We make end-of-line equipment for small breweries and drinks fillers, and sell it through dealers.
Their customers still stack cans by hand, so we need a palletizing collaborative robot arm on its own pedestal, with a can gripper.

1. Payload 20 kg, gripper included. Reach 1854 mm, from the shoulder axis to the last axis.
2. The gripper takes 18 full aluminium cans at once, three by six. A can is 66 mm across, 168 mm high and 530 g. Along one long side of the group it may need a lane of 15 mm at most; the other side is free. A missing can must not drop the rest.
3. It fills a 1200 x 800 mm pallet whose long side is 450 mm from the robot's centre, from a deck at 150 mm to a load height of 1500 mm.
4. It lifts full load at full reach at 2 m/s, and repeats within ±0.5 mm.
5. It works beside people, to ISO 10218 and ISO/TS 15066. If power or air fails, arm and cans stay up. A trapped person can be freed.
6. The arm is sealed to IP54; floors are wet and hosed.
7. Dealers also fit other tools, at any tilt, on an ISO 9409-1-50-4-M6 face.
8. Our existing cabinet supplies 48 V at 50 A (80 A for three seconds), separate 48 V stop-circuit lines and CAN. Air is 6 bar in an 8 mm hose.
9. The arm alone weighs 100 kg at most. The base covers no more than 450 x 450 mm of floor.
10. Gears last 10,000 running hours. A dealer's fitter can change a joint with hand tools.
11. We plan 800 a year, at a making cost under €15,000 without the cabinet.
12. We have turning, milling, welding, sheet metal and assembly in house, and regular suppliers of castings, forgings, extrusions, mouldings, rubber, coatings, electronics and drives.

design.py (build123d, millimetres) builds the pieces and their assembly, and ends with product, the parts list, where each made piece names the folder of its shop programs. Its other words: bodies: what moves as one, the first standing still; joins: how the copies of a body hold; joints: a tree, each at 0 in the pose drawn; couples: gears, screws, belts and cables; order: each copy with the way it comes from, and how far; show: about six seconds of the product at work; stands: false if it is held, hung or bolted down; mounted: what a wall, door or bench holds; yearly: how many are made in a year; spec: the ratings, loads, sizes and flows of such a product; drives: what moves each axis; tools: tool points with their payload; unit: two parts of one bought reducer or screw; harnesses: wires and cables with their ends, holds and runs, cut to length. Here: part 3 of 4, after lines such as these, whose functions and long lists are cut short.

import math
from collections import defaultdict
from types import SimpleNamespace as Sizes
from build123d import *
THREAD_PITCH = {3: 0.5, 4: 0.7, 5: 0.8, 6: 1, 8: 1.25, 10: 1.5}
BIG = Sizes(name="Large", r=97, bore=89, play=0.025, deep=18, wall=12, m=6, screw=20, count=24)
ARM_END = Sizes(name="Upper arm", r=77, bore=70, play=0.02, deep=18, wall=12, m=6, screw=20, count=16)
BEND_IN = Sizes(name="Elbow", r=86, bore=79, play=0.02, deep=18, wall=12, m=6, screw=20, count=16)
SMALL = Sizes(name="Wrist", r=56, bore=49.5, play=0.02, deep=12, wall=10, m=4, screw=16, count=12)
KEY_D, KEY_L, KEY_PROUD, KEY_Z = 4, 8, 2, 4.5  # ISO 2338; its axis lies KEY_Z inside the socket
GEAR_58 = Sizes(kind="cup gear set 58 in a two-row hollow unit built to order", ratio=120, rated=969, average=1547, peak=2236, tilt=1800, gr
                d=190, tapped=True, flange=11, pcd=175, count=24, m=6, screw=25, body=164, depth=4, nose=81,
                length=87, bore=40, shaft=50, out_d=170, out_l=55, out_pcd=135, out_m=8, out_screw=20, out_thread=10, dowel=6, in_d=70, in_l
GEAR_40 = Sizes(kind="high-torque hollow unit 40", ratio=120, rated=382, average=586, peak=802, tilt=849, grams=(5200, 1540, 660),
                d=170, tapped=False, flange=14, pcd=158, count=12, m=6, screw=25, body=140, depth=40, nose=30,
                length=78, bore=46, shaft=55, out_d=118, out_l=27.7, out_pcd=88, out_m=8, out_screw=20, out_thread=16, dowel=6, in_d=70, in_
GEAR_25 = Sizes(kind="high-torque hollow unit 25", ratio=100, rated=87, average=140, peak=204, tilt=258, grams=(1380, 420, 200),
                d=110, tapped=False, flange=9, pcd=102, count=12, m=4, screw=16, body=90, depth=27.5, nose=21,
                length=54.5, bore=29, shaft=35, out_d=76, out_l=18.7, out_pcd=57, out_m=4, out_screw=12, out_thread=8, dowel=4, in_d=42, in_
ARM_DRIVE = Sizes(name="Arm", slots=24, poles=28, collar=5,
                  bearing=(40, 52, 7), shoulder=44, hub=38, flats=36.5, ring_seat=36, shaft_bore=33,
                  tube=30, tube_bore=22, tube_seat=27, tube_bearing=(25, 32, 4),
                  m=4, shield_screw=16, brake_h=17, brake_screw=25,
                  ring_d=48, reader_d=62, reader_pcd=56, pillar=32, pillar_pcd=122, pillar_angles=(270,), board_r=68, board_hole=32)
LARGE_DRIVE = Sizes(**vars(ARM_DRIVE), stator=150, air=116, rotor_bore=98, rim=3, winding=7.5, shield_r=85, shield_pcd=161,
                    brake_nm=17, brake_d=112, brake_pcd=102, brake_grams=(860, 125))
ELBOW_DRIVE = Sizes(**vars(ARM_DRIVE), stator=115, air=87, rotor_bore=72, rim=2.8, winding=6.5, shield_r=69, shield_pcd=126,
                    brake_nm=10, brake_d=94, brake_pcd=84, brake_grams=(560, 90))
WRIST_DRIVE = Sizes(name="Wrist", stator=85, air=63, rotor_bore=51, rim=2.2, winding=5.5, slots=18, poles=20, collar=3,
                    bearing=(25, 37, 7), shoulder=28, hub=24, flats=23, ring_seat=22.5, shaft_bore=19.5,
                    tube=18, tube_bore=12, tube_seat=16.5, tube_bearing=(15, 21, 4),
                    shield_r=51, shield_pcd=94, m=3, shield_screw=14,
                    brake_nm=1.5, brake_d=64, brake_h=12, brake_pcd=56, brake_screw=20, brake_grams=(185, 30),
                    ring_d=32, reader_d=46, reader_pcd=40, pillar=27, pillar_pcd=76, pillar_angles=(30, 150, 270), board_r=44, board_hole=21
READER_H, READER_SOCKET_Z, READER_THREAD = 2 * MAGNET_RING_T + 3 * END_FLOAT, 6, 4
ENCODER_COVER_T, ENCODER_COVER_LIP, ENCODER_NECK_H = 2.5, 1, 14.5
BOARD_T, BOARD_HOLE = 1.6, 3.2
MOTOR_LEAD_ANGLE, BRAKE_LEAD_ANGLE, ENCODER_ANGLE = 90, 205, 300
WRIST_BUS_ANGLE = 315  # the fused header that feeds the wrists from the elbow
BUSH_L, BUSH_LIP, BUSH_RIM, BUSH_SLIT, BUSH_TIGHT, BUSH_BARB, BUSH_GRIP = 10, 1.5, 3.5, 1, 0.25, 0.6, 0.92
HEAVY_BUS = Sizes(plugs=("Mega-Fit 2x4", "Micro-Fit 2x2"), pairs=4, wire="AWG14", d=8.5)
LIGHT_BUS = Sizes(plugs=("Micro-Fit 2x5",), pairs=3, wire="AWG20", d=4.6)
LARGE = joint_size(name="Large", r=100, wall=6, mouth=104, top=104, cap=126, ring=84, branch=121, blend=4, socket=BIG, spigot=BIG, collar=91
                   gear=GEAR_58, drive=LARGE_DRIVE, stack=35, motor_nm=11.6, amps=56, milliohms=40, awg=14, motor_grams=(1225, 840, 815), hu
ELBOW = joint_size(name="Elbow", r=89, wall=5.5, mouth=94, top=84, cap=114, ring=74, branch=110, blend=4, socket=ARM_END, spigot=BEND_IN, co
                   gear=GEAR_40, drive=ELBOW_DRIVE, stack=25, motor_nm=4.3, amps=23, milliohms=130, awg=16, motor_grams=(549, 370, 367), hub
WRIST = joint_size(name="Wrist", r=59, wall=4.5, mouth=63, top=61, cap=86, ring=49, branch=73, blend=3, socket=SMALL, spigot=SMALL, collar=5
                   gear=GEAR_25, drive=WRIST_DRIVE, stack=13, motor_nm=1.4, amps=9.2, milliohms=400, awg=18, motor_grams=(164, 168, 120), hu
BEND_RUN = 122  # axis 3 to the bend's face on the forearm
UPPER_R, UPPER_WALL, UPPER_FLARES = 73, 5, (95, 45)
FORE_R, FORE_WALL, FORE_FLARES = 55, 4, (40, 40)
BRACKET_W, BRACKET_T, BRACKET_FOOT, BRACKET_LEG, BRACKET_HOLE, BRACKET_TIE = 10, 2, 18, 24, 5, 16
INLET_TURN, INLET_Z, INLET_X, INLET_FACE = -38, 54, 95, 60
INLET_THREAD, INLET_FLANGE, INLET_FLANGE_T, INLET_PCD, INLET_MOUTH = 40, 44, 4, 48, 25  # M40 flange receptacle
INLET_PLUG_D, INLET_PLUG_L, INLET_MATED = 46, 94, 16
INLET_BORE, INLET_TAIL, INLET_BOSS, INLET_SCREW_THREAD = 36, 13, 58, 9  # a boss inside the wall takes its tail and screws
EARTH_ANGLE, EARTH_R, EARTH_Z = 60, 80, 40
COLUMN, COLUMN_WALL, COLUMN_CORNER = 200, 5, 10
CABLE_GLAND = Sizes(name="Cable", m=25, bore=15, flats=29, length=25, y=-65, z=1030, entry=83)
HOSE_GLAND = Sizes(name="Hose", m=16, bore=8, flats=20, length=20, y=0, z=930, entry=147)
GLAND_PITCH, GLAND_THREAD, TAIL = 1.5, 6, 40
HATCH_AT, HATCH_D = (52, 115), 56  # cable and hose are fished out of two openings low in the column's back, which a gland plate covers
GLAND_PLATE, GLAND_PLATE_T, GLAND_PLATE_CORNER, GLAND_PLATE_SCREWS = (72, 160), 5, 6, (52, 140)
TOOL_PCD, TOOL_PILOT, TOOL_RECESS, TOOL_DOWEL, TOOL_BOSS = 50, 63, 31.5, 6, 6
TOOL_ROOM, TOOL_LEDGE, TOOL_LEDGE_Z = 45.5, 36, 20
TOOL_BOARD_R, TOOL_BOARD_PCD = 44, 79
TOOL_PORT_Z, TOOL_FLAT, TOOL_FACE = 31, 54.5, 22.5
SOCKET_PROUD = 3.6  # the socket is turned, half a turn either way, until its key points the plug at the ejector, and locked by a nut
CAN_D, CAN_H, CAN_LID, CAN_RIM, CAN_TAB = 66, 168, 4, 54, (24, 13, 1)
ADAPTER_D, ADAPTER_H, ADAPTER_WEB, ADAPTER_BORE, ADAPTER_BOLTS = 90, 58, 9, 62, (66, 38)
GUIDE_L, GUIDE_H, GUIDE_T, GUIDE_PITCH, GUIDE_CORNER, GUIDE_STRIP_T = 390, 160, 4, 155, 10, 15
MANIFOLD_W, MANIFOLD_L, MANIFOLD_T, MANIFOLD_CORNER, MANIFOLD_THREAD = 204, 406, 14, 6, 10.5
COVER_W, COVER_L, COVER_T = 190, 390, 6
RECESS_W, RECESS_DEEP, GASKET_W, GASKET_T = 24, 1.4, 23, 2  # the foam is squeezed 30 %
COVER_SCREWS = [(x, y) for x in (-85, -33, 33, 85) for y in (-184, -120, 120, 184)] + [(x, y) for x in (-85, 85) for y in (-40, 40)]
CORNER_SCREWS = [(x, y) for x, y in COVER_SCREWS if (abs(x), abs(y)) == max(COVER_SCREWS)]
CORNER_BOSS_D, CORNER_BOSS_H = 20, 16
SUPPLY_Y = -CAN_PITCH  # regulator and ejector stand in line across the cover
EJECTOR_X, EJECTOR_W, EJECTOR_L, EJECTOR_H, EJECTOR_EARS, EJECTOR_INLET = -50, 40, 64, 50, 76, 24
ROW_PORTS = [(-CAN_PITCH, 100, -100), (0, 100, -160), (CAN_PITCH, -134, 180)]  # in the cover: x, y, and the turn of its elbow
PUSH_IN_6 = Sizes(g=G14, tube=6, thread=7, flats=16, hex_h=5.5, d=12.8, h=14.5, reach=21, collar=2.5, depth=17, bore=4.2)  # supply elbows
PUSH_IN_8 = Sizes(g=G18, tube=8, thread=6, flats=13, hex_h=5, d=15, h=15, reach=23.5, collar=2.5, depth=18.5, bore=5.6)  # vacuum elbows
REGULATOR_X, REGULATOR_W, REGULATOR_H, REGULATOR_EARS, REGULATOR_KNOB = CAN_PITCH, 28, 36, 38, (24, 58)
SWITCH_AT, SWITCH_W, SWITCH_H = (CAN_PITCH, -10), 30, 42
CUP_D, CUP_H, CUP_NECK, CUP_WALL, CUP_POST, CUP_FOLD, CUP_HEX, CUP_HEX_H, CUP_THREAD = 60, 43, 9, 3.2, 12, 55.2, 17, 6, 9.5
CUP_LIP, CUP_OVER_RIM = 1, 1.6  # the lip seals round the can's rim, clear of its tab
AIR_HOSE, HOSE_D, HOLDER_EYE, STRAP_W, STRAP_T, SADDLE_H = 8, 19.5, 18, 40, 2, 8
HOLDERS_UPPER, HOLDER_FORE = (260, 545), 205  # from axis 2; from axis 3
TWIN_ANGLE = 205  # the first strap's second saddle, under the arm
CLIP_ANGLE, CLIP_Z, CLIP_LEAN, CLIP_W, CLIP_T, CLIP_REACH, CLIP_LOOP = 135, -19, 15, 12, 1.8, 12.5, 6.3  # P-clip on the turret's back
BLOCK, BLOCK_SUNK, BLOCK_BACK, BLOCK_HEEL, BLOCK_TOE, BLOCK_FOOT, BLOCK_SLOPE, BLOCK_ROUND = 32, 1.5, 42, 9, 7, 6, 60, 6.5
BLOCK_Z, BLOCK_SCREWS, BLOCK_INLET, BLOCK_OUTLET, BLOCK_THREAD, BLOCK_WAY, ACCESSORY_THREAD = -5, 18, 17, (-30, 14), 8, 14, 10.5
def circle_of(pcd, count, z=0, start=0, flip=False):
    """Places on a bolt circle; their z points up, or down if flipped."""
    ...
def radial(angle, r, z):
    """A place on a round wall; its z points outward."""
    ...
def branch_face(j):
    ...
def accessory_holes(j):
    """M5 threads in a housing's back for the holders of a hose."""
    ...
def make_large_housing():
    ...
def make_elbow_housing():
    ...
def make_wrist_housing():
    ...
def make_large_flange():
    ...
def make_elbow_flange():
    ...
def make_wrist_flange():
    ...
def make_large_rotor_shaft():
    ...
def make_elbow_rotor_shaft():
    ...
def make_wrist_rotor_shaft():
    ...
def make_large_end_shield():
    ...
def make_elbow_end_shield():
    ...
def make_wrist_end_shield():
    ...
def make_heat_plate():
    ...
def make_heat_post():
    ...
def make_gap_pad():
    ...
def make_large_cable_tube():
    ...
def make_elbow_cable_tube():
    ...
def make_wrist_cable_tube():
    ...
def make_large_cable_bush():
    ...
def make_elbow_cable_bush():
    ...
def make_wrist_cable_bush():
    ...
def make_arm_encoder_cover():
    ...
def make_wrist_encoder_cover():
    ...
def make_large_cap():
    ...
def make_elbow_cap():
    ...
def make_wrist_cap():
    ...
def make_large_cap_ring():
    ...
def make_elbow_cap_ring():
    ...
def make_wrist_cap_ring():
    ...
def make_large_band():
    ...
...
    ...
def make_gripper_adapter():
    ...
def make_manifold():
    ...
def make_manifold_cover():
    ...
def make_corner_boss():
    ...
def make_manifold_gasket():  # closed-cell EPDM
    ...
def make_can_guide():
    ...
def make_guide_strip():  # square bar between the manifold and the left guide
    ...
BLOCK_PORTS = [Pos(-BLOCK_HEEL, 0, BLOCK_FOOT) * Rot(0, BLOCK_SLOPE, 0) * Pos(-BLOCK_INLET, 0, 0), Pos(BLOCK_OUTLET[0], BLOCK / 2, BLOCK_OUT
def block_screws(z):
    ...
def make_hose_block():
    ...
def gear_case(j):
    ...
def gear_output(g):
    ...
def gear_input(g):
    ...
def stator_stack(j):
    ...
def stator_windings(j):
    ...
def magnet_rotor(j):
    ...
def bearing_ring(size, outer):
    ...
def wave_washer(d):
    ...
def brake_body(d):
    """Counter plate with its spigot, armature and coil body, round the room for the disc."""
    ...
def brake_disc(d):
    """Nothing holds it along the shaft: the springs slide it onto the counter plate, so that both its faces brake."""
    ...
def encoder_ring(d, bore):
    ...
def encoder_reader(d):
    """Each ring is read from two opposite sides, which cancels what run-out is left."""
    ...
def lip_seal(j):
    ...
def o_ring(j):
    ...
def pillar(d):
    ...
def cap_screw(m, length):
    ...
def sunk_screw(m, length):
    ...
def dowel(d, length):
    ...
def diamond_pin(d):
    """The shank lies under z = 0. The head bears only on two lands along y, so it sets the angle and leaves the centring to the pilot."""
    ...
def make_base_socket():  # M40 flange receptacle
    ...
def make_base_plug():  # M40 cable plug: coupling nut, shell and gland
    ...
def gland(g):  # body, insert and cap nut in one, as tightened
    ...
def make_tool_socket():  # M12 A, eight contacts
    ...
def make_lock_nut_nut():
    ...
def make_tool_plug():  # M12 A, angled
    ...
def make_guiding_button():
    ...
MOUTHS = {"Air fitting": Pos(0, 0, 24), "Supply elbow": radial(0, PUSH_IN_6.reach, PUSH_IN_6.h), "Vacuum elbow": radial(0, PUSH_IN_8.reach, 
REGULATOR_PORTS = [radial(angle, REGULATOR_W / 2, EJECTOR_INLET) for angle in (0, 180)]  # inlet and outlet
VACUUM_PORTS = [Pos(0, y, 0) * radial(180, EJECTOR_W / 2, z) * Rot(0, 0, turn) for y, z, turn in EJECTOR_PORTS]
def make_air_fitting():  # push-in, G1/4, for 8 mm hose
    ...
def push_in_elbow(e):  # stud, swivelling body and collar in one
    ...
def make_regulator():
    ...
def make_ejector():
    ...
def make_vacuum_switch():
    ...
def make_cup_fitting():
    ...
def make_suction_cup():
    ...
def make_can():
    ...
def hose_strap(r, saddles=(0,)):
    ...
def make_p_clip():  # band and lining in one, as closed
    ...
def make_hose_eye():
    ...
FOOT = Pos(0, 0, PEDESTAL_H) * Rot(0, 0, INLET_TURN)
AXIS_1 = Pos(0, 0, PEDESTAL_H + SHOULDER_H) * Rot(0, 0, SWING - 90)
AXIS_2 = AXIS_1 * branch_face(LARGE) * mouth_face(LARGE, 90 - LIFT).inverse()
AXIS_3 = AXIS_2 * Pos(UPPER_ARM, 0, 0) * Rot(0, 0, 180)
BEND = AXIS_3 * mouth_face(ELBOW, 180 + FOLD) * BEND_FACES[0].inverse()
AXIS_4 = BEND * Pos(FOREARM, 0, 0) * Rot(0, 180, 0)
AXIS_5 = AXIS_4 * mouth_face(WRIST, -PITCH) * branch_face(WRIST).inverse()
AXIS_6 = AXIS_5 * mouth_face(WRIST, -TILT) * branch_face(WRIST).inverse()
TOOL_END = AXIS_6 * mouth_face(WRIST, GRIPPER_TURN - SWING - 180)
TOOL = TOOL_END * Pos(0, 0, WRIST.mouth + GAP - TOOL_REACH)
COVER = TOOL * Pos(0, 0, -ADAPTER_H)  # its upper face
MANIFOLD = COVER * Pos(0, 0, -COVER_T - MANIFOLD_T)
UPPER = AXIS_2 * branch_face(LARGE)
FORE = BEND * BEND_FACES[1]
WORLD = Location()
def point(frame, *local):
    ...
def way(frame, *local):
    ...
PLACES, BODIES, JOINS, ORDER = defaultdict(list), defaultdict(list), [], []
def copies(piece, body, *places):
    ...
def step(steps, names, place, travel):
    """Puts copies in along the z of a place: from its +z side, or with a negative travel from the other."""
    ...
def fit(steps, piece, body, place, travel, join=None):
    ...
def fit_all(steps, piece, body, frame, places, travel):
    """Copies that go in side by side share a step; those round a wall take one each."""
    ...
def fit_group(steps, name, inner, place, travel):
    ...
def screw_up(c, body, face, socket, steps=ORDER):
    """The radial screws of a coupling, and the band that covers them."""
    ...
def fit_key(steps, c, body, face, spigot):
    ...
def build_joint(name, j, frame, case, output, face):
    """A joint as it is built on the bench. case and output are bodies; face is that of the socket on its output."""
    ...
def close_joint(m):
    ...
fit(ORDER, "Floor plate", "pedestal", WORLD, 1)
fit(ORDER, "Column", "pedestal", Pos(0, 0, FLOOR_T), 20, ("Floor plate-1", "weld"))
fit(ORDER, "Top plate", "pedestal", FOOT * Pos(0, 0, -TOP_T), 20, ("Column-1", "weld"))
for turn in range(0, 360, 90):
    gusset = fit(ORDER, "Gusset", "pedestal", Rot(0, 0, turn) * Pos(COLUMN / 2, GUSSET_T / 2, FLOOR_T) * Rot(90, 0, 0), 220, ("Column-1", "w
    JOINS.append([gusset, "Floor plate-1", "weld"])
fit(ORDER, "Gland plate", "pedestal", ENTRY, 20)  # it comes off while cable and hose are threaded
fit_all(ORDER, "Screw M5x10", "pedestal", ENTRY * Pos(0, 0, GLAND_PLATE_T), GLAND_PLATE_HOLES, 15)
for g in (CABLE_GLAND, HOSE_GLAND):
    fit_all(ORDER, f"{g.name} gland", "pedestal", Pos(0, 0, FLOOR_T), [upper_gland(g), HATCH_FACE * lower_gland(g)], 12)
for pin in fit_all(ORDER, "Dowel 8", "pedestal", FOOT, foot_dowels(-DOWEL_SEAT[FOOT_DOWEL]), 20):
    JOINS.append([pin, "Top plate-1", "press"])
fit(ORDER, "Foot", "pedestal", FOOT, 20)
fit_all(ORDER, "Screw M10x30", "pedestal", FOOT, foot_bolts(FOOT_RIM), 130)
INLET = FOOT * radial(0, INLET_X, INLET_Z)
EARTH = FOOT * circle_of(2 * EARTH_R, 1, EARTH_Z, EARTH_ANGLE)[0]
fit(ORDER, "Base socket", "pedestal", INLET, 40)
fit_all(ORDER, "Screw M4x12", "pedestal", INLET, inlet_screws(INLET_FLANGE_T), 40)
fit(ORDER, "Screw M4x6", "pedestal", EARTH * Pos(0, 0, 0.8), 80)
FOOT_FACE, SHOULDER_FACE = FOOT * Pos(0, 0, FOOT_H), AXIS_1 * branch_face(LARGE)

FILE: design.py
J1 = build_joint("base", LARGE, AXIS_1, "turret", "pedestal", FOOT_FACE)
fit(ORDER, "Large slide ring", "pedestal", FOOT_FACE, 10)
fit_group(ORDER, "base joint", J1.steps, AXIS_1, 30)
screw_up(BIG, "pedestal", FOOT_FACE, "Foot-1")
J2 = build_joint("shoulder", LARGE, AXIS_2, "upper arm", "turret", SHOULDER_FACE)
fit(ORDER, "Large slide ring", "turret", SHOULDER_FACE, 10)
fit_group(ORDER, "shoulder joint", J2.steps, AXIS_2, 30)
screw_up(BIG, "turret", SHOULDER_FACE, J1.housing)


def build_link(piece, t, body, frame, socket, order):
    steps = []
    tube = fit(steps, piece, body, frame, 1)
    # TIG welded on a mandrel that holds both spigots in line, and dressed flush; the holes are drilled afterwards
    ends = [fit(steps, f"{piece} {name}", body, frame * face, -30, (tube, "weld")) for name, face in zip(("root", "tip"), link_faces(t))]
    for c, face, end in zip(t.ends, link_faces(t), ends):
        fit_key(steps, c, body, frame * face, end)
        seat = frame * face * bracket_seat(c)
        fit(steps, "Cable bracket", body, seat, 30)
        fit(steps, "Screw M3x8", body, seat * Pos(0, 0, BRACKET_T), 10)
    fit_group(order, body + " tube", steps, frame, 30)
    screw_up(t.ends[0], body, frame, socket, order)


# upper arm, elbow and forearm
build_link("Upper arm", UPPER_TUBE, "upper arm", UPPER, J2.housing, ORDER)
J3 = build_joint("elbow", ELBOW, AXIS_3, "upper arm", "forearm", BEND * BEND_FACES[0])
fit_group(ORDER, "elbow joint", J3.steps, UPPER, 30)
screw_up(ARM_END, "upper arm", AXIS_3 * branch_face(ELBOW), J3.housing)
fit(ORDER, "Elbow slide ring", "forearm", BEND * BEND_FACES[0], -25)
bench = []
fit(bench, "Elbow bend", "forearm", BEND, 1)
build_link("Forearm", FORE_TUBE, "forearm", FORE, "Elbow bend-1", bench)
fit_group(ORDER, "forearm", bench, BEND, -25)
screw_up(BEND_IN, "forearm", BEND * BEND_FACES[0], "Elbow bend-1")

# wrists
J4 = build_joint("wrist 1", WRIST, AXIS_4, "forearm", "wrist link 1", AXIS_5 * branch_face(WRIST))
J5 = build_joint("wrist 2", WRIST, AXIS_5, "wrist link 1", "wrist link 2", AXIS_6 * branch_face(WRIST))
J6 = build_joint("wrist 3", WRIST, AXIS_6, "wrist link 2", "hand", TOOL_END)
for module in (J4, J5, J6):
    branch = module.frame * branch_face(WRIST)
    if module is not J4:
        fit(ORDER, "Wrist slide ring", module.case, branch, -20)
    fit_group(ORDER, module.name + " joint", module.steps, branch, -25)
    screw_up(SMALL, module.case, branch, module.housing)
MODULES = J1, J2, J3, J4, J5, J6

# tool end
TOOL_BOARD = TOOL_END * Pos(0, 0, -TOOL_LEDGE_Z) * Rot(180, 0, 0)
SOCKET_SEAT, BUTTON = (TOOL_END * radial(angle, TOOL_FLAT, -TOOL_PORT_Z) for angle, *_ in TOOL_PORTS)
TOOL_SOCKET = SOCKET_SEAT * Pos(0, 0, SOCKET_PROUD)
fit(ORDER, "Wrist slide ring", "hand", TOOL_END, -20)
fit(ORDER, "Tool housing", "hand", TOOL_END, -20)
screw_up(SMALL, "hand", TOOL_END, "Tool housing-1")
fit(ORDER, "Tool board", "hand", TOOL_BOARD, 30)
fit_all(ORDER, "Screw M3x6", "hand", TOOL_BOARD, circle_of(TOOL_BOARD_PCD, 4, BOARD_T, 45), 30)
bench = []
fit(bench, "Tool socket", "hand", TOOL_SOCKET, 1)
fit(bench, "Socket lock nut", "hand", SOCKET_SEAT, -12)
fit_group(ORDER, "tool socket", bench, TOOL_SOCKET, 20)  # with thread sealant
fit(ORDER, "Guiding button", "hand", BUTTON, 20)
fit(ORDER, "Tool flange", "hand", TOOL, -10)
fit_all(ORDER, "Sunk screw M4x16", "hand", TOOL, tool_lid_screws(TOOL_BOSS), 25)
for module in MODULES:
    close_joint(module)

# gripper
pinned = []
fit(pinned, "Gripper adapter", "hand", TOOL, 1)
fit(pinned, f"Diamond pin {TOOL_DOWEL}", "hand", TOOL * circle_of(TOOL_PCD, 1)[0], 10, ("Gripper adapter-1", "press"))
fit_group(ORDER, "adapter", pinned, TOOL, -15)
fit_all(ORDER, "Screw M6x16", "hand", TOOL, circle_of(TOOL_PCD, 4, -ADAPTER_WEB, 45, flip=True), 70)
EJECTOR, SWITCH = COVER * Pos(EJECTOR_X, SUPPLY_Y, 0), COVER * Pos(*SWITCH_AT, 0)
REGULATOR = COVER * Pos(REGULATOR_X, SUPPLY_Y, 0)
AIR_INLET, SUPPLY_ELBOW = EJECTOR * radial(0, EJECTOR_W / 2, EJECTOR_INLET), REGULATOR * REGULATOR_PORTS[0] * Rot(0, 0, 150)
bench = []
fit(bench, "Manifold", "hand", MANIFOLD, 1)
fit(bench, "Manifold gasket", "hand", MANIFOLD * Pos(0, 0, MANIFOLD_T - RECESS_DEEP), 10)
fit(bench, "Manifold cover", "hand", COVER * Pos(0, 0, -COVER_T), 10)
fit_all(bench, "Screw M5x14", "hand", COVER, [Pos(x, y, 0) for x, y in COVER_SCREWS if (x, y) not in CORNER_SCREWS], 20)
fit_all(bench, "Corner boss", "hand", COVER, [Pos(x, y, 0) for x, y in CORNER_SCREWS], 20)
fit_all(bench, "Screw M5x30", "hand", COVER, [Pos(x, y, CORNER_BOSS_H) for x, y in CORNER_SCREWS], 35)
fit(bench, "Ejector", "hand", EJECTOR, 10)
fit(bench, "Regulator", "hand", REGULATOR, 10)
fit_all(bench, "Screw M4x16", "hand", COVER, ejector_screws(4) + regulator_screws(4), 70)
fit_all(bench, "Air fitting", "hand", WORLD, [AIR_INLET, REGULATOR * REGULATOR_PORTS[1]], 12)
fit(bench, "Supply elbow", "hand", SUPPLY_ELBOW, 12)
fit_all(bench, "Vacuum elbow", "hand", EJECTOR, VACUUM_PORTS, 12)
fit_all(bench, "Vacuum elbow", "hand", COVER, [Pos(x, y, 0) * Rot(0, 0, turn) for x, y, turn in ROW_PORTS], 12)
fit(bench, "Vacuum switch", "hand", SWITCH, 12)
fit(bench, "Guide strip", "hand", MANIFOLD * Rot(0, 0, 180) * Pos(MANIFOLD_W / 2, 0, MANIFOLD_T), -20)
for turn, out, screw in ((180, GUIDE_STRIP_T, 30), (0, 0, 14)):
    fit(bench, "Can guide", "hand", MANIFOLD * Rot(0, 0, turn) * Pos(MANIFOLD_W / 2 + out, 0, MANIFOLD_T), -20)
    fit_all(bench, f"Screw M5x{screw}", "hand", MANIFOLD, guide_screws(turn, out + GUIDE_T), screw + 5)
for place in cup_places(0):
    step(bench, copies("Cup fitting", "hand", MANIFOLD * place) + copies("Suction cup", "hand", MANIFOLD * place), MANIFOLD, -50)
fit_group(ORDER, "gripper", bench, MANIFOLD, -60)
fit_all(ORDER, "Screw M6x30", "hand", MANIFOLD, adapter_bolts(0), 80)
TOOL_PLUG, BASE_PLUG = TOOL_SOCKET * Pos(0, 0, 4), INLET * Pos(0, 0, INLET_MOUTH - INLET_MATED)
fit(ORDER, "Tool plug", "hand", TOOL_PLUG, 12)
fit(ORDER, "Base plug", "pedestal", BASE_PLUG, 30)


def hose_holder(piece, t, body, place, saddles, tube):
    """A strap round a link, with an eye that swivels on each saddle. Gives the eyes' frames, whose x is the hose's way."""
    strap, = copies(piece, body, place)
    ORDER.append({"put": [strap], "in_place": "wound"})
    JOINS.append([strap, tube, "tie"])  # drawn tight and shut by hook and loop
    eyes = [place * radial(angle, t.r + SADDLE_H, 0) * Rot(0, 0, 180 + swivel) for angle, swivel in saddles.items()]
    for eye in eyes:
        fit(ORDER, "Hose eye", body, eye, 10)
    return [eye * Pos(0, 0, HOLDER_EYE) for eye in eyes]


STRAPS = [UPPER * Pos(0, 0, along - LARGE.branch) * Rot(0, 0, turn) for along, turn in zip(HOLDERS_UPPER, (-90, -81))]
EYES = (hose_holder("Twin strap", UPPER_TUBE, "upper arm", STRAPS[0], {TWIN_ANGLE: 90, 0: 30}, "Upper arm-1")
        + hose_holder("Upper arm strap", UPPER_TUBE, "upper arm", STRAPS[1], {0: -35}, "Upper arm-1")
        + hose_holder("Forearm strap", FORE_TUBE, "forearm", FORE * Pos(0, 0, HOLDER_FORE - BEND_RUN) * Rot(0, 0, 55), {0: 32}, "Forearm-1"))

CLIP, HOSE_BLOCK = AXIS_1 * accessory_holes(LARGE)[0] * Rot(0, 0, CLIP_LEAN), AXIS_6 * radial(180, WRIST.r, BLOCK_Z)
fit(ORDER, "P-clip", "turret", CLIP * Pos(0, CLIP_REACH, 0) * Rot(0, 0, -90), 10)
fit(ORDER, "Screw M5x10", "turret", CLIP * Pos(0, 0, CLIP_T), 15)
fit(ORDER, "Hose block", "wrist link 2", HOSE_BLOCK, 10)
fit_all(ORDER, "Screw M5x14", "wrist link 2", HOSE_BLOCK, block_screws(BLOCK_FOOT), 20)
fit(ORDER, "Air fitting", "wrist link 2", HOSE_BLOCK * BLOCK_PORTS[0], 12)
fit(ORDER, "Supply elbow", "wrist link 2", HOSE_BLOCK * BLOCK_PORTS[1], 12)
fit_all(ORDER, "Can", "hand", MANIFOLD, cup_places(CUP_OVER_RIM - CUP_HEX_H - CUP_H - CAN_LID), -200)

# ---- Wiring
# The control cabinet is left out. Three 48 V rails come from it to the M40 socket in the foot, with CAN and earth, which ends on a screw in the foot:
#   +48V, for the bridges: 50 A (80 A for three seconds) behind a 50 A fuse; the controller shares the rail among the axes.
#     The shoulder draws 29 A to lift 20 kg at full reach at 2 m/s, and 60 A at rated torque and top speed, which takes it through its whole range in under three seconds.
#   BRAKES, for the six coils alone: 1.8 A behind a 3 A fuse.
#   GATES, from which each drive board makes 12 V, 0.3 A for its gate drivers and 3.3 V, 0.2 A for processor and encoders: 0.6 A behind a 2 A fuse.
# The stop buttons' safety relays open all three. No motor can feed BRAKES or GATES, so the brakes close and the bridges block whatever a processor does.
# The cabinet's braking chopper and resistor lie on the arm's side of the contactor, and hold +48V under 55 V during a stop too.
# To free a person, a key switch on the cabinet's button box, out of the arm's reach, feeds GATES and BRAKES from a standby battery and keeps +48V dead.
#   While +48V is dead, Q8 and U10 on each board take the bridge from the processor and turn its three lower transistors on: no brake opens but on shorted windings.
#   A selector and a hold-to-run button there open one joint's brake, over CAN and without tools; its processor closes it again above 10 degrees a second, or if the messages stop.
#   With 20 kg at full reach the shoulder's 40 mOhm windings then carry 28 A, and it sinks at 4 degrees a second, 0.13 m/s at the tool.
# The bus runs from board to board through the hollow joints (J1 and J7 face the tube, J2 and J8 the branch). The wrists' thinner wires start at the elbow's J6, behind a slow 15 A fuse.
#   motor: three half bridges, J3, motor leads; rated, and for a second at peak torque: 56 and 78 A in base and shoulder, 23 and 45 A in the elbow, 9.2 and 17 A in the wrists
#   brake: 1 A fuse, Q7, J4, brake leads; 48 V, 0.3 A        motor and output encoders: SPI, J5, encoder cable
# The tool board makes 24 V, 1.5 A for the M12 socket (J2; two rails, a 1 A fuse each): Q1 and Q2 switch the ejector's valves, input 1 reads the vacuum switch. J3 reads and lights the guiding button.
# The suction valve is open without current, so a stop does not drop the cans; if the air fails, the non-return valve keeps the vacuum. The blow-off valve lets them go.
HARNESSES, EITHER_WAY = [], "the like headers of tube side and branch side are wired in parallel, so a swap does no harm"
# The M40's contacts 1 to 7, for socket and plug alike: net, colour, mm2, amps. Its power contacts take 70 A and 16 mm2; the third of them is spare.
INLET_PINS = [("+48V", "red", 10, 50), ("GND", "black", 10, 52.4), ("PE", "green-yellow", 2.5, 0),
              ("CANH", "yellow", 0.5, 0.05), ("CANL", "green", 0.5, 0.05), ("BRAKES", "orange", 0.5, 1.8), ("GATES", "violet", 0.5, 0.6)]
INLET_SPOTS = [(-8, 0), (8, 0), (0, -8), (-9, 8), (-6, 11), (6, 11), (9, 8)]  # where their leads leave the socket


def polar(frame, angle, r, z):
    return point(frame * Rot(0, 0, angle), r, 0, z)


def end_on(copy, by, place, **more):
    """A harness's end on a unit; the wires leave along the place's z."""
    return {"on": copy, "by": by, "at": point(place), "out": way(place), "row": way(place, 0, 1, 0), **more}


def harness(name, after, ends, runs, holds=(), **conductors):
    HARNESSES.append({"name": name, "after": after, "ends": ends, "holds": dict(holds), "runs": runs, **conductors})


def joint_leads(m, lengths):
    """Motor, brake and encoders: each goes round the board's edge and down into its header."""
    j, d = m.size, m.size.drive
    arm = j is not WRIST
    strands = 4 if arm else 1
    phases = [(net, f"AWG{j.awg} PTFE {colour}", j.amps / strands) for net, colour in zip("UVW", ("brown", "black", "grey")) for _ in range(1 + arm)] * (1 + arm)
    coil = [("COIL", "AWG24 PTFE red", 0.3), ("BRAKE", "AWG24 PTFE blue", 0.3)]
    signals = [(net, f"AWG28 PTFE {colour}", 0.08) for net, colour in zip(("+3V3", "GND", "SCK", "MISO", "CS1", "CS2"), ("red", "black", "yellow", "green", "white", "blue"))]
    units = [("motor", "J3", MOTOR_LEAD_ANGLE, 32 if arm else 19, phases,
              end_on(m.windings, "lead", m.frame * circle_of(d.stator - 2 * d.rim - 4, 1, j.shield_z - 2, MOTOR_LEAD_ANGLE)[0], pitch=1.2 if arm else 1.8)),
             ("brake", "J4", BRAKE_LEAD_ANGLE, 11, coil, end_on(m.brake, "lead", m.frame * radial(BRAKE_LEAD_ANGLE, d.brake_d / 2, j.brake_top - 3))),
             ("encoders", "J5", ENCODER_ANGLE, 10, signals, end_on(m.reader, "JST GH 6", m.frame * radial(ENCODER_ANGLE, d.reader_d / 2 + 3, j.reader_z + READER_SOCKET_Z)))]
    for (name, ref, angle, plug, wires, end), length in zip(units, lengths):
        way_round = [polar(m.frame, angle, d.board_r + out, j.board_z + up) for out, up in ((5, 0), (6, plug), (-2, plug + 7))]
        harness(f"{m.name} {name}", end["on"], {"unit": end, "drive": {"board": m.board, "ref": ref, "after": m.done}},
                [["unit", length, *way_round, "drive"]], wires=[[net, f"unit.{k}", f"drive.{k}", size, amps] for k, (net, size, amps) in enumerate(wires, 1)])


def bus_pins(bus):
    """For each plug of a bus, the nets of its contacts, row by row."""
    plus, minus, first, second = ["+48V"] * bus.pairs, ["GND"] * bus.pairs, ["CANH", "BRAKES"], ["CANL", "GATES"]
    return [plus + minus, first + second] if bus is HEAVY_BUS else [plus + first + minus + second]


def bus_wires(bus, amps, plus="+48V"):
    """From the end a to the end b; a second plug's ends are a2 and b2."""
    lines, wires = {net: (colour, most) for net, colour, _, most in INLET_PINS}, []
    for plug, nets in zip(("", "2"), bus_pins(bus)):
        for k, net in enumerate(nets, 1):
            colour, most = lines[net]
            size, load = (bus.wire, round(amps / bus.pairs, 1)) if net in ("+48V", "GND") else ("AWG24", most)
            wires.append([plus if net == "+48V" else net, f"a{plug}.{k}", f"b{plug}.{k}", f"{size} flex PTFE {colour}", load])
    return wires


def tube_plug(m, ref="J1"):
    """Its housing goes on once the wires are through the tube."""
    return {"board": m.board, "fitted_in_place": True} | ({"ref": "J6"} if m.size is ELBOW else {"ref": ref, "keyed": EITHER_WAY})


def branch_plug(m, ref="J2", **more):
    return {"board": m.board, "ref": ref, "keyed": EITHER_WAY, **more}


def inline_pair(plug, place, body, after, first, second):
    """The two halves of a plug pair at a coupling; the wires of the first leave along the place's z."""
    return [{"by": plug, "at": point(place), "out": way(place, 0, 0, side), "row": way(place, 0, 1, 0), "mates": other, "body": body, "after": after}
            for side, other in ((1, second), (-1, first))]


def bush_holds(m):
    """Between these two the loose wires take up the joint's turn."""
    return {"bush": {"by": m.bushes[0], "at": point(m.out, 0, 0, BUSH_L / 4 - m.size.web), "along": way(m.out), "after": m.bushes[0]},
            "neck": {"by": m.bushes[1], "at": point(m.frame, 0, 0, m.size.cover_z + ENCODER_NECK_H - BUSH_L / 4), "along": way(m.frame), "after": m.bushes[1]}}


def tube_way(m):
    """From the header on the tube's side over to the neck, and down the tube."""
    j = m.size
    angle, over, up, loop = {"Large": (180, 20, 42, 74), "Elbow": (WRIST_BUS_ANGLE, 20, 36, 72), "Wrist": (180, 11, 26, 42)}[j.name]
    straight = j.mouth + j.web + j.cover_z + ENCODER_NECK_H - BUSH_L / 2
    return [loop, polar(m.frame, angle, over, j.board_z + up), "neck", straight + 1.5, "bush"]


def branch_way(m):
    """From the branch past the board's edge, and over to its header."""
    d = m.size.drive
    out, up, over = (5, 19, 8) if d is WRIST_DRIVE else (9, 29, 13)
    return [point(m.frame, d.board_r + x, 0, m.size.board_z + z) for x, z in ((out, 4), (out, up), (out - over, up + over))]


def signal_loop(m):
    """From the small header on the tube's side over to the neck."""
    return ["a2", 75, point(m.frame, -22, -14, m.size.board_z + 34), "neck"]


def fork(m, end):
    """Beside the board's edge the heavy bus parts toward its two headers."""
    return {f"fork {end}": {"at": branch_way(m)[0], "along": way(m.frame)}}


def fork_runs(m, end):
    return [[f"fork {end}", 68, *branch_way(m)[1:], end], [f"fork {end}", 60, point(m.frame, 63, -13, m.size.board_z + 31), end + "2"]]


def link_ties(t, frame, bus, first):
    seats = [frame * face * bracket_seat(c) for c, face in zip(t.ends, link_faces(t))]
    return {f"tie {k + 1}": {"tie": f"Cable bracket-{first + k}", "at": point(seat, BRACKET_HOLE - BRACKET_FOOT - bus.d / 2 - 0.6, 0, -BRACKET_TIE), "along": way(frame)}
            for k, seat in enumerate(seats)}


for module in MODULES:
    joint_leads(module, (87, 67, 65) if module.size is WRIST else (112, 72, 82))

# In the foot, the socket's two heavy leads are spliced to the four wires of each pole.
FOOT_PAIR, FOOT_SIGNALS = (inline_pair(plug, FOOT * Pos(0, y, 0) * radial(0, -20, INLET_Z), "pedestal", "@base joint", f"inlet leads.{end}", f"base bus.{end}")
                           for plug, y, end in zip(HEAVY_BUS.plugs, (0, -28), ("b", "b2")))
INLET_BACK = INLET * Pos(0, 0, -INLET_TAIL) * Rot(180, 0, 0)
LEADS = {net: f"socket.{k}" for k, (net, *_) in enumerate(INLET_PINS, 1)}
FAR_ENDS = {net: f"b2.{k}" for k, net in enumerate(bus_pins(HEAVY_BUS)[1], 1)} | {"+48V": "plus.1", "GND": "minus.1", "PE": "earth.1"}
harness("inlet leads", "Screw M4x6-1",
        {"socket": end_on("Base socket-1", "lead", INLET_BACK, pins={str(k): point(INLET_BACK, x, y, 0) for k, (x, y) in enumerate(INLET_SPOTS, 1)}),
         "b": FOOT_PAIR[0] | {"fitted_in_place": True}, "b2": FOOT_SIGNALS[0],
         "earth": {"on": "Screw M4x6-1", "by": "ring M4", "at": point(EARTH), "out": way(EARTH, -1, 0, 0), "row": way(EARTH)}}
        | {name: {"by": "splice", "at": point(FOOT, x, 0, INLET_Z), "along": way(FOOT, 1, 0, 0)} for name, x in (("plus", 50), ("minus", 25))},
        [["socket", 33, "plus", 25, "minus", 32, "b"], ["socket", 105, point(FOOT, 35, -24, INLET_Z), "b2"], ["socket", 90, polar(FOOT, EARTH_ANGLE / 2, 50, EARTH_Z + 6), "earth"]],
        wires=[[net, LEADS[net], FAR_ENDS[net], f"{mm2} mm2 {'silicone' if mm2 > 4 else 'PTFE'} {colour}", amps] for net, colour, mm2, amps in INLET_PINS]
        + [[net, FAR_ENDS[net], *rest] for net, _, *rest in bus_wires(HEAVY_BUS, 50) if net in ("+48V", "GND")])
harness("base bus", J1.done, {"a": tube_plug(J1), "a2": tube_plug(J1, "J7"), "b": FOOT_PAIR[1], "b2": FOOT_SIGNALS[1]},
        [["a", *tube_way(J1), 125, point(FOOT, -22, 22, INLET_Z + 20), point(FOOT, -55, 18, INLET_Z + 8), "b"], signal_loop(J1),
         ["bush", 90, point(FOOT, -40, -16, INLET_Z + 18), "b2"]], bush_holds(J1), wires=bus_wires(HEAVY_BUS, 50))
harness("shoulder bus", J2.done,
        {"a": tube_plug(J2), "a2": tube_plug(J2, "J7"), "b": branch_plug(J1, after="@shoulder joint"), "b2": branch_plug(J1, "J8", after="@shoulder joint")},
        [["a", *tube_way(J2), 90, point(AXIS_1, 93, 0, 24), "fork b"], *fork_runs(J1, "b"), signal_loop(J2)], bush_holds(J2) | fork(J1, "b"), wires=bus_wires(HEAVY_BUS, 50))
harness("upper arm bus", "Cable bracket-2", {"a": branch_plug(J2), "a2": branch_plug(J2, "J8"), "b": branch_plug(J3), "b2": branch_plug(J3, "J8")},
        [{"via": ["fork a", 45, "tie 1", 790, "tie 2", 49, point(PLACES["Cable bracket"][1], -16, 0, 6), "fork b"], "cover": "braid"}, *fork_runs(J2, "a"), *fork_runs(J3, "b")],
        link_ties(UPPER_TUBE, UPPER, HEAVY_BUS, 1) | fork(J2, "a") | fork(J3, "b"), wires=bus_wires(HEAVY_BUS, 36))
BEND_PAIR = inline_pair(*LIGHT_BUS.plugs, BEND * radial(0, 45, 0), "forearm", "@forearm", "forearm bus.a", "elbow bus.b")
harness("elbow bus", J3.done, {"a": tube_plug(J3), "b": BEND_PAIR[1]}, [["a", *tube_way(J3), 135, point(BEND, -12, 0, 30), "b"]], bush_holds(J3),
        wires=bus_wires(LIGHT_BUS, 15, "WRISTS>+48V"))
harness("forearm bus", "Cable bracket-4", {"a": BEND_PAIR[0], "b": branch_plug(J4)},
        [{"via": ["a", 85, "tie 1", 535, "tie 2", 90, *branch_way(J4), "b"], "cover": "braid"}], link_ties(FORE_TUBE, FORE, LIGHT_BUS, 3), wires=bus_wires(LIGHT_BUS, 15))
for before, module, amps in ((J4, J5, 15), (J5, J6, 8)):
    harness(f"{module.name} bus", before.done, {"a": tube_plug(before), "b": branch_plug(module) | {"after": f"@{module.name} joint"}},
            [["a", *tube_way(before), 112, point(module.frame, 55, 0, 18), *branch_way(module), "b"]], bush_holds(before), wires=bus_wires(LIGHT_BUS, amps))
harness("tool bus", J6.done, {"a": tube_plug(J6), "b": {"board": "Tool board-1", "ref": "J1", "out": way(TOOL_BOARD, 0, 1, 0), "after": "Guiding button-1"}},
        [["a", *tube_way(J6), 36, point(TOOL_BOARD, 0, 2, 0), "b"]], bush_holds(J6), wires=bus_wires(LIGHT_BUS, 1))

# tool socket in the colours of DIN 47100, and guiding button
for piece, ref, back, length, cores in (
        ("Tool socket", "J2", TOOL_SOCKET * Pos(0, 0, -12), 36, "IN1 white, IN2 brown, OUT1 green, OUT2 yellow, +24V grey, +24VB pink, GND blue, GND red"),
        ("Guiding button", "J3", BUTTON * Pos(0, 0, -16), 29, "BUTTON white, GND black, +3V3 red, RING blue")):
    harness(f"{piece} leads", "Guiding button-1", {"a": end_on(f"{piece}-1", "lead", back * Rot(180, 0, 0)), "b": {"board": "Tool board-1", "ref": ref}},
            [["a", length, point(back, 4.5, 0, -17), "b"]],
            wires=[[net, f"a.{k}", f"b.{k}", f"AWG26 PTFE {colour}", 0.75 if ref == "J2" else 0.01] for k, (net, colour) in enumerate(map(str.split, cores.split(",")), 1)])

harness("gripper cable", "Tool plug-1",
        {"plug": end_on("Tool socket-1", "M12 8", TOOL_PLUG * radial(0, 20, 16), drawn="Tool plug-1"),
         "valve": end_on("Ejector-1", "lead", EJECTOR * Pos(0, -20, 0) * radial(0, EJECTOR_W / 2, EJECTOR_H - 9)),
         "switch": end_on("Vacuum switch-1", "lead", SWITCH * radial(225, SWITCH_W / 2, SWITCH_H - 6))},
        [["plug", 105, point(COVER, 22, -100, 42), "valve"], ["plug", 135, point(COVER, 30, -70, 35), "switch"]],
        cables=[{"kind": "3x0.14 cable", "d": 3.2, "from": "plug", "to": "valve",
                 "cores": [["+24V", "5", "1", "brown", 0.2], ["OUT1", "3", "2", "blue", 0.1], ["OUT2", "4", "3", "black", 0.1]]},
                {"kind": "3x0.14 cable", "d": 3.2, "from": "plug", "to": "switch",
                 "cores": [["+24VB", "6", "1", "brown", 0.03], ["GND", "7", "3", "blue", 0.03], ["IN1", "1", "4", "black", 0.01]]}])


def gland_holds(g):
    return {name: {"by": f"{g.name} gland-{k}", "at": point(place, 0, 0, g.length / 2), "along": way(place)}
            for k, (name, place) in enumerate(zip(("upper gland", "lower gland"), PLACES[f"{g.name} gland"]), 1)}


def down_the_column(g):
    """From the upper gland to the lower one, and out to the cell's own lines."""
    return ["upper gland", g.z - g.entry + 140, [30, g.y, g.z - 60], [HATCH_AT[0], 35 + g.y / 2, g.entry + 80], "lower gland", TAIL, "cell"]


def cell_end(g):
    return {"by": "open", "at": [HATCH_AT[0], COLUMN / 2 + GLAND_PLATE_T + g.length / 2 + TAIL, g.entry], "out": [0, -1, 0]}


harness("supply cable", "Base plug-1",
        {"plug": end_on("Base socket-1", "M40 8", BASE_PLUG * Pos(0, 0, INLET_PLUG_L), drawn="Base plug-1", fitted_in_place=True), "cell": cell_end(CABLE_GLAND)},
        [["plug", 285, [215, -140, 1080], *down_the_column(CABLE_GLAND)]], gland_holds(CABLE_GLAND),
        cables=[{"kind": "2x10 hybrid silicone cable with earth, two control cores and a twisted pair", "d": CABLE_GLAND.bore, "from": "plug", "to": "cell",
                 "cores": [[net, str(k), str(k), f"{colour} {mm2} mm2", amps] for k, (net, colour, mm2, amps) in enumerate(INLET_PINS, 1)]}])


def push_in(piece, k):
    return end_on(f"{piece}-{k}", "fitting", PLACES[piece][k - 1] * MOUTHS[piece])


# Air at 6 bar comes up the column and runs outside the arm. It is held on each side of base, shoulder and elbow; the conduit's last loop serves wrists 1 and 2, and the gripper's tube wrist 3.
harness("air hose", "Supply elbow-2", {"cell": cell_end(HOSE_GLAND), "block": push_in("Air fitting", 3)},
        [down_the_column(HOSE_GLAND),
         ["upper gland", 665, [190, 20, 930], [255, 110, 1000], [205, 135, 1110], [135, 50, 1210], "clip", 660, [105, -70, 1380], [170, -130, 1410], [160, -220, 1350], "eye 1"],
         {"via": ["eye 1", 420, *[polar(UPPER, angle, 108, z) for angle, z in ((70, 130), (30, 105), (-10, 75), (-50, 90))], "eye 2", 310, "eye 3",
                  1150, [72, -780, 1565], [120, -1030, 1570], [260, -1140, 1550], [430, -1000, 1480], "eye 4",
                  1110, [520, -560, 1230], [510, -560, 990], [420, -700, 880], [310, -750, 940], "block"], "cover": "grey conduit 14"}],
        {f"eye {k}": {"by": f"Hose eye-{k}", "at": point(eye), "along": way(eye, 1, 0, 0)} for k, eye in enumerate(EYES, 1)} | gland_holds(HOSE_GLAND)
        | {"clip": {"by": "P-clip-1", "at": point(CLIP, 0, CLIP_REACH, CLIP_LOOP), "along": way(CLIP, 1, 0, 0)}},
        cables=[{"kind": "brown PU hose 8x6", "d": AIR_HOSE, "from": "cell", "to": "block"}])


def air_tube(name, colour, ends, length, *points, d=AIR_HOSE):
    """A tube of the gripper between two fittings, given by piece and number; its points are measured from the cover."""
    harness(name, "Supply elbow-2", {end: push_in(*fitting) for end, fitting in zip("ab", ends)},
            [["a", length, *[point(COVER, *p) for p in points], "b"]], cables=[{"kind": f"{colour} PU hose {d}x{d - 2}", "d": d, "from": "a", "to": "b"}])


air_tube("gripper tube", "black", (("Supply elbow", 2), ("Supply elbow", 1)), 400, (62, -35, 105), (70, 30, 110), (85, 75, 85), (97, 10, 70), d=PUSH_IN_6.tube)
air_tube("ejector tube", "white", (("Air fitting", 2), ("Air fitting", 1)), 35.5)
air_tube("left row tube", "white", (("Vacuum elbow", 1), ("Vacuum elbow", 4)), 105)
air_tube("middle row tube", "white", (("Vacuum elbow", 2), ("Vacuum elbow", 5)), 168, (-76, 40, 32))
air_tube("right row tube", "blue", (("Vacuum elbow", 3), ("Vacuum elbow", 6)), 160, (-50, -148, 14))


def placed(piece, shape):
    return [place * shape for place in PLACES[piece]]


if __name__ == "__main__":
    assembly = Compound(children=[
        *placed("Floor plate", make_floor_plate()),  # Floor plate
        *placed("Column", make_column()),  # Column
        *placed("Top plate", make_top_plate()),  # Top plate
        *placed("Gusset", make_gusset()),  # Gusset
        *placed("Gland plate", make_gland_plate()),  # Gland plate
        *placed("Foot", make_foot()),  # Foot
        *placed("Large housing", make_large_housing()),  # Large housing
        *placed("Large rotor shaft", make_large_rotor_shaft()),  # Large rotor shaft
        *placed("Large flange", make_large_flange()),  # Large flange
        *placed("Large cable tube", make_large_cable_tube()),  # Large cable tube
        *placed("Large cable bush", make_large_cable_bush()),  # Large cable bush
        *placed("Large end shield", make_large_end_shield()),  # Large end shield
        *placed("Arm encoder cover", make_arm_encoder_cover()),  # Arm encoder cover
        *placed("Heat post", make_heat_post()),  # Heat post
        *placed("Heat plate", make_heat_plate()),  # Heat plate
        *placed("Arm drive board", make_arm_drive_board()),  # Arm drive board
        *placed("Large slide ring", make_large_slide_ring()),  # Large slide ring
        *placed("Large band", make_large_band()),  # Large band
        *placed("Upper arm", make_upper_arm()),  # Upper arm
        *placed("Upper arm root", make_upper_arm_root()),  # Upper arm root
        *placed("Upper arm tip", make_upper_arm_tip()),  # Upper arm tip
        *placed("Cable bracket", make_cable_bracket()),  # Cable bracket
        *placed("Elbow housing", make_elbow_housing()),  # Elbow housing
        *placed("Elbow rotor shaft", make_elbow_rotor_shaft()),  # Elbow rotor shaft
        *placed("Elbow flange", make_elbow_flange()),  # Elbow flange
        *placed("Elbow cable tube", make_elbow_cable_tube()),  # Elbow cable tube
        *placed("Elbow cable bush", make_elbow_cable_bush()),  # Elbow cable bush
        *placed("Elbow end shield", make_elbow_end_shield()),  # Elbow end shield
        *placed("Upper arm band", make_upper_arm_band()),  # Upper arm band
        *placed("Elbow slide ring", make_elbow_slide_ring()),  # Elbow slide ring
        *placed("Elbow bend", make_elbow_bend()),  # Elbow bend
        *placed("Forearm", make_forearm()),  # Forearm
        *placed("Forearm root", make_forearm_root()),  # Forearm root
        *placed("Forearm tip", make_forearm_tip()),  # Forearm tip
        *placed("Forearm band", make_forearm_band()),  # Forearm band
        *placed("Elbow band", make_elbow_band()),  # Elbow band
        *placed("Wrist housing", make_wrist_housing()),  # Wrist housing
        *placed("Wrist rotor shaft", make_wrist_rotor_shaft()),  # Wrist rotor shaft
        *placed("Wrist flange", make_wrist_flange()),  # Wrist flange
        *placed("Wrist cable tube", make_wrist_cable_tube()),  # Wrist cable tube
        *placed("Wrist cable bush", make_wrist_cable_bush()),  # Wrist cable bush
        *placed("Wrist end shield", make_wrist_end_shield()),  # Wrist end shield
        *placed("Wrist encoder cover", make_wrist_encoder_cover()),  # Wrist encoder cover
        *placed("Wrist drive board", make_wrist_drive_board()),  # Wrist drive board
        *placed("Wrist band", make_wrist_band()),  # Wrist band
        *placed("Wrist slide ring", make_wrist_slide_ring()),  # Wrist slide ring
        *placed("Tool housing", make_tool_housing()),  # Tool housing
        *placed("Tool board", make_tool_board()),  # Tool board
        *placed("Tool flange", make_tool_flange()),  # Tool flange
        *placed("Large cap", make_large_cap()),  # Large cap
        *placed("Large cap ring", make_large_cap_ring()),  # Large cap ring
        *placed("Elbow cap", make_elbow_cap()),  # Elbow cap
        *placed("Elbow cap ring", make_elbow_cap_ring()),  # Elbow cap ring
        *placed("Wrist cap", make_wrist_cap()),  # Wrist cap
        *placed("Wrist cap ring", make_wrist_cap_ring()),  # Wrist cap ring
        *placed("Gripper adapter", make_gripper_adapter()),  # Gripper adapter
        *placed("Manifold", make_manifold()),  # Manifold
        *placed("Manifold gasket", make_manifold_gasket()),  # Manifold gasket
        *placed("Manifold cover", make_manifold_cover()),  # Manifold cover
        *placed("Corner boss", make_corner_boss()),  # Corner boss
        *placed("Can guide", make_can_guide()),  # Can guide
        *placed("Guide strip", make_guide_strip()),  # Guide strip
        *placed("Hose block", make_hose_block()),  # Hose block
        *placed("P-clip", make_p_clip()),  # P-clip
        *placed("Cable gland", gland(CABLE_GLAND)),  # Cable gland
        *placed("Hose gland", gland(HOSE_GLAND)),  # Hose gland
        *placed("Base socket", make_base_socket()),  # Base socket
        *placed("Large stator", stator_stack(LARGE)),  # Large stator
        *placed("Large windings", stator_windings(LARGE)),  # Large windings
        *placed("Large reducer case", gear_case(LARGE)),  # Large reducer case
        *placed("Large reducer output", gear_output(GEAR_58)),  # Large reducer output
        *placed("Large wave generator", gear_input(GEAR_58)),  # Large wave generator
        *placed("Large rotor", magnet_rotor(LARGE)),  # Large rotor

        *placed("Arm bearing inner ring", bearing_ring(ARM_DRIVE.bearing, outer=False)),  # Arm bearing inner ring
        *placed("Arm bearing outer ring", bearing_ring(ARM_DRIVE.bearing, outer=True)),  # Arm bearing outer ring
        *placed("Large lip seal", lip_seal(LARGE)),  # Large lip seal
        *placed("Arm wave washer", wave_washer(ARM_DRIVE)),  # Arm wave washer
        *placed("Large brake", brake_body(LARGE_DRIVE)),  # Large brake
        *placed("Large brake disc", brake_disc(LARGE_DRIVE)),  # Large brake disc
        *placed("Arm motor encoder ring", encoder_ring(ARM_DRIVE, ARM_DRIVE.ring_seat)),  # Arm motor encoder ring
        *placed("Arm output encoder ring", encoder_ring(ARM_DRIVE, ARM_DRIVE.tube_seat)),  # Arm output encoder ring
        *placed("Arm encoder reader", encoder_reader(ARM_DRIVE)),  # Arm encoder reader
        *placed("Arm tube bearing inner ring", bearing_ring(ARM_DRIVE.tube_bearing, outer=False)),  # Arm tube bearing inner ring
        *placed("Arm tube bearing outer ring", bearing_ring(ARM_DRIVE.tube_bearing, outer=True)),  # Arm tube bearing outer ring
        *placed("Arm pillar", pillar(ARM_DRIVE)),  # Arm pillar
        *placed("Gap pad", make_gap_pad()),  # Gap pad
        *placed("Elbow stator", stator_stack(ELBOW)),  # Elbow stator
        *placed("Elbow windings", stator_windings(ELBOW)),  # Elbow windings
        *placed("Elbow reducer case", gear_case(ELBOW)),  # Elbow reducer case
        *placed("Elbow reducer output", gear_output(GEAR_40)),  # Elbow reducer output
        *placed("Elbow wave generator", gear_input(GEAR_40)),  # Elbow wave generator
        *placed("Elbow rotor", magnet_rotor(ELBOW)),  # Elbow rotor
        *placed("Elbow lip seal", lip_seal(ELBOW)),  # Elbow lip seal
        *placed("Elbow brake", brake_body(ELBOW_DRIVE)),  # Elbow brake
        *placed("Elbow brake disc", brake_disc(ELBOW_DRIVE)),  # Elbow brake disc
        *placed("Wrist stator", stator_stack(WRIST)),  # Wrist stator
        *placed("Wrist windings", stator_windings(WRIST)),  # Wrist windings
        *placed("Wrist reducer case", gear_case(WRIST)),  # Wrist reducer case
        *placed("Wrist reducer output", gear_output(GEAR_25)),  # Wrist reducer output
        *placed("Wrist wave generator", gear_input(GEAR_25)),  # Wrist wave generator
        *placed("Wrist rotor", magnet_rotor(WRIST)),  # Wrist rotor
        *placed("Wrist bearing inner ring", bearing_ring(WRIST_DRIVE.bearing, outer=False)),  # Wrist bearing inner ring
        *placed("Wrist bearing outer ring", bearing_ring(WRIST_DRIVE.bearing, outer=True)),  # Wrist bearing outer ring
        *placed("Wrist lip seal", lip_seal(WRIST)),  # Wrist lip seal
        *placed("Wrist wave washer", wave_washer(WRIST_DRIVE)),  # Wrist wave washer
        *placed("Wrist brake", brake_body(WRIST_DRIVE)),  # Wrist brake
        *placed("Wrist brake disc", brake_disc(WRIST_DRIVE)),  # Wrist brake disc
        *placed("Wrist motor encoder ring", encoder_ring(WRIST_DRIVE, WRIST_DRIVE.ring_seat)),  # Wrist motor encoder ring
        *placed("Wrist output encoder ring", encoder_ring(WRIST_DRIVE, WRIST_DRIVE.tube_seat)),  # Wrist output encoder ring
        *placed("Wrist encoder reader", encoder_reader(WRIST_DRIVE)),  # Wrist encoder reader
        *placed("Wrist tube bearing inner ring", bearing_ring(WRIST_DRIVE.tube_bearing, outer=False)),  # Wrist tube bearing inner ring
        *placed("Wrist tube bearing outer ring", bearing_ring(WRIST_DRIVE.tube_bearing, outer=True)),  # Wrist tube bearing outer ring
        *placed("Wrist pillar", pillar(WRIST_DRIVE)),  # Wrist pillar
        *placed("Tool socket", make_tool_socket()),  # Tool socket
        *placed("Socket lock nut", make_lock_nut_nut()),  # Socket lock nut
        *placed("Guiding button", make_guiding_button()),  # Guiding button
        *placed("Large cap seal", o_ring(LARGE)),  # Large cap seal
        *placed("Elbow cap seal", o_ring(ELBOW)),  # Elbow cap seal
        *placed("Wrist cap seal", o_ring(WRIST)),  # Wrist cap seal
        *placed("Regulator", make_regulator()),  # Regulator
        *placed("Supply elbow", push_in_elbow(PUSH_IN_6)),  # Supply elbow
        *placed("Vacuum elbow", push_in_elbow(PUSH_IN_8)),  # Vacuum elbow
        *placed("Ejector", make_ejector()),  # Ejector
        *placed("Air fitting", make_air_fitting()),  # Air fitting
        *placed("Vacuum switch", make_vacuum_switch()),  # Vacuum switch
        *placed("Cup fitting", make_cup_fitting()),  # Cup fitting
        *placed("Suction cup", make_suction_cup()),  # Suction cup
        *placed("Tool plug", make_tool_plug()),  # Tool plug
        *placed("Base plug", make_base_plug()),  # Base plug
        *placed("Twin strap", hose_strap(UPPER_R, (0, TWIN_ANGLE))),  # Twin strap
        *placed("Hose eye", make_hose_eye()),  # Hose eye
        *placed("Upper arm strap", hose_strap(UPPER_R)),  # Upper arm strap
        *placed("Forearm strap", hose_strap(FORE_R)),  # Forearm strap
        *placed("Can", make_can()),  # Can
        *placed("Dowel 8", dowel(8, 20)),  # Dowel 8
        *placed("Screw M10x30", cap_screw(10, 30)),  # Screw M10x30
        *placed("Screw M4x6", cap_screw(4, 6)),  # Screw M4x6
        *placed("Screw M4x50", cap_screw(4, 50)),  # Screw M4x50
        *placed("Key pin", dowel(KEY_D, KEY_L)),  # Key pin
        *placed("Sunk screw M3x16", sunk_screw(3, 16)),  # Sunk screw M3x16
        *placed("Screw M4x16", cap_screw(4, 16)),  # Screw M4x16
        *placed("Screw M4x25", cap_screw(4, 25)),  # Screw M4x25
        *placed("Screw M3x6", cap_screw(3, 6)),  # Screw M3x6
        *placed("Sunk screw M3x35", sunk_screw(3, 35)),  # Sunk screw M3x35
        *placed("Sunk screw M6x20", sunk_screw(6, 20)),  # Sunk screw M6x20
        *placed("Screw M3x8", cap_screw(3, 8)),  # Screw M3x8
        *placed("Screw M4x40", cap_screw(4, 40)),  # Screw M4x40
        *placed("Screw M6x25", cap_screw(6, 25)),  # Screw M6x25
        *placed("Screw M8x20", cap_screw(8, 20)),  # Screw M8x20
        *placed("Screw M3x25", cap_screw(3, 25)),  # Screw M3x25
        *placed("Diamond pin 6", diamond_pin(6)),  # Diamond pin 6
        *placed("Diamond pin 4", diamond_pin(4)),  # Diamond pin 4
        *placed("Screw M4x12", cap_screw(4, 12)),  # Screw M4x12
        *placed("Screw M3x14", cap_screw(3, 14)),  # Screw M3x14
        *placed("Screw M3x20", cap_screw(3, 20)),  # Screw M3x20
        *placed("Sunk screw M4x16", sunk_screw(4, 16)),  # Sunk screw M4x16
        *placed("Screw M6x16", cap_screw(6, 16)),  # Screw M6x16
        *placed("Screw M5x14", cap_screw(5, 14)),  # Screw M5x14
        *placed("Screw M5x30", cap_screw(5, 30)),  # Screw M5x30
        *placed("Screw M5x10", cap_screw(5, 10)),  # Screw M5x10
        *placed("Screw M6x30", cap_screw(6, 30)),  # Screw M6x30
    ])


# ---- Parts list
def made(piece, material, finish):
    return {piece: {"folder": piece.lower().replace(" ", "_"), "material": material, "finish": finish}}


def bought(piece, name, material, finish, grams, threads=(), **more):
    return {piece: {"bought": name, "material": material, "finish": finish, "grams": grams, "threads": list(threads), **more}}


def threads(places, d, length, male=False, pitch=None):
    return [{"male": male, "d": d, "pitch": pitch or THREAD_PITCH[d], "from": point(p), "to": point(p, 0, 0, -length)} for p in places]


WHITE, CAST, BAR, STAINLESS = "#f1f0f2 paint", "aluminium A356", "aluminium 6061-T6", "stainless steel 304"
CUP = "bellows suction cup 60 mm, 1.5 folds, silicone, G1/4 male with sealing ring, 1 mm flow restrictor and feeler valve with 37 mm feeler and 2 N spring, shut until pressed, 95 N"
HOLDER = "hose holder for 20 mm conduit, swivelling, with hook-and-loop strap"
PIECES = {}
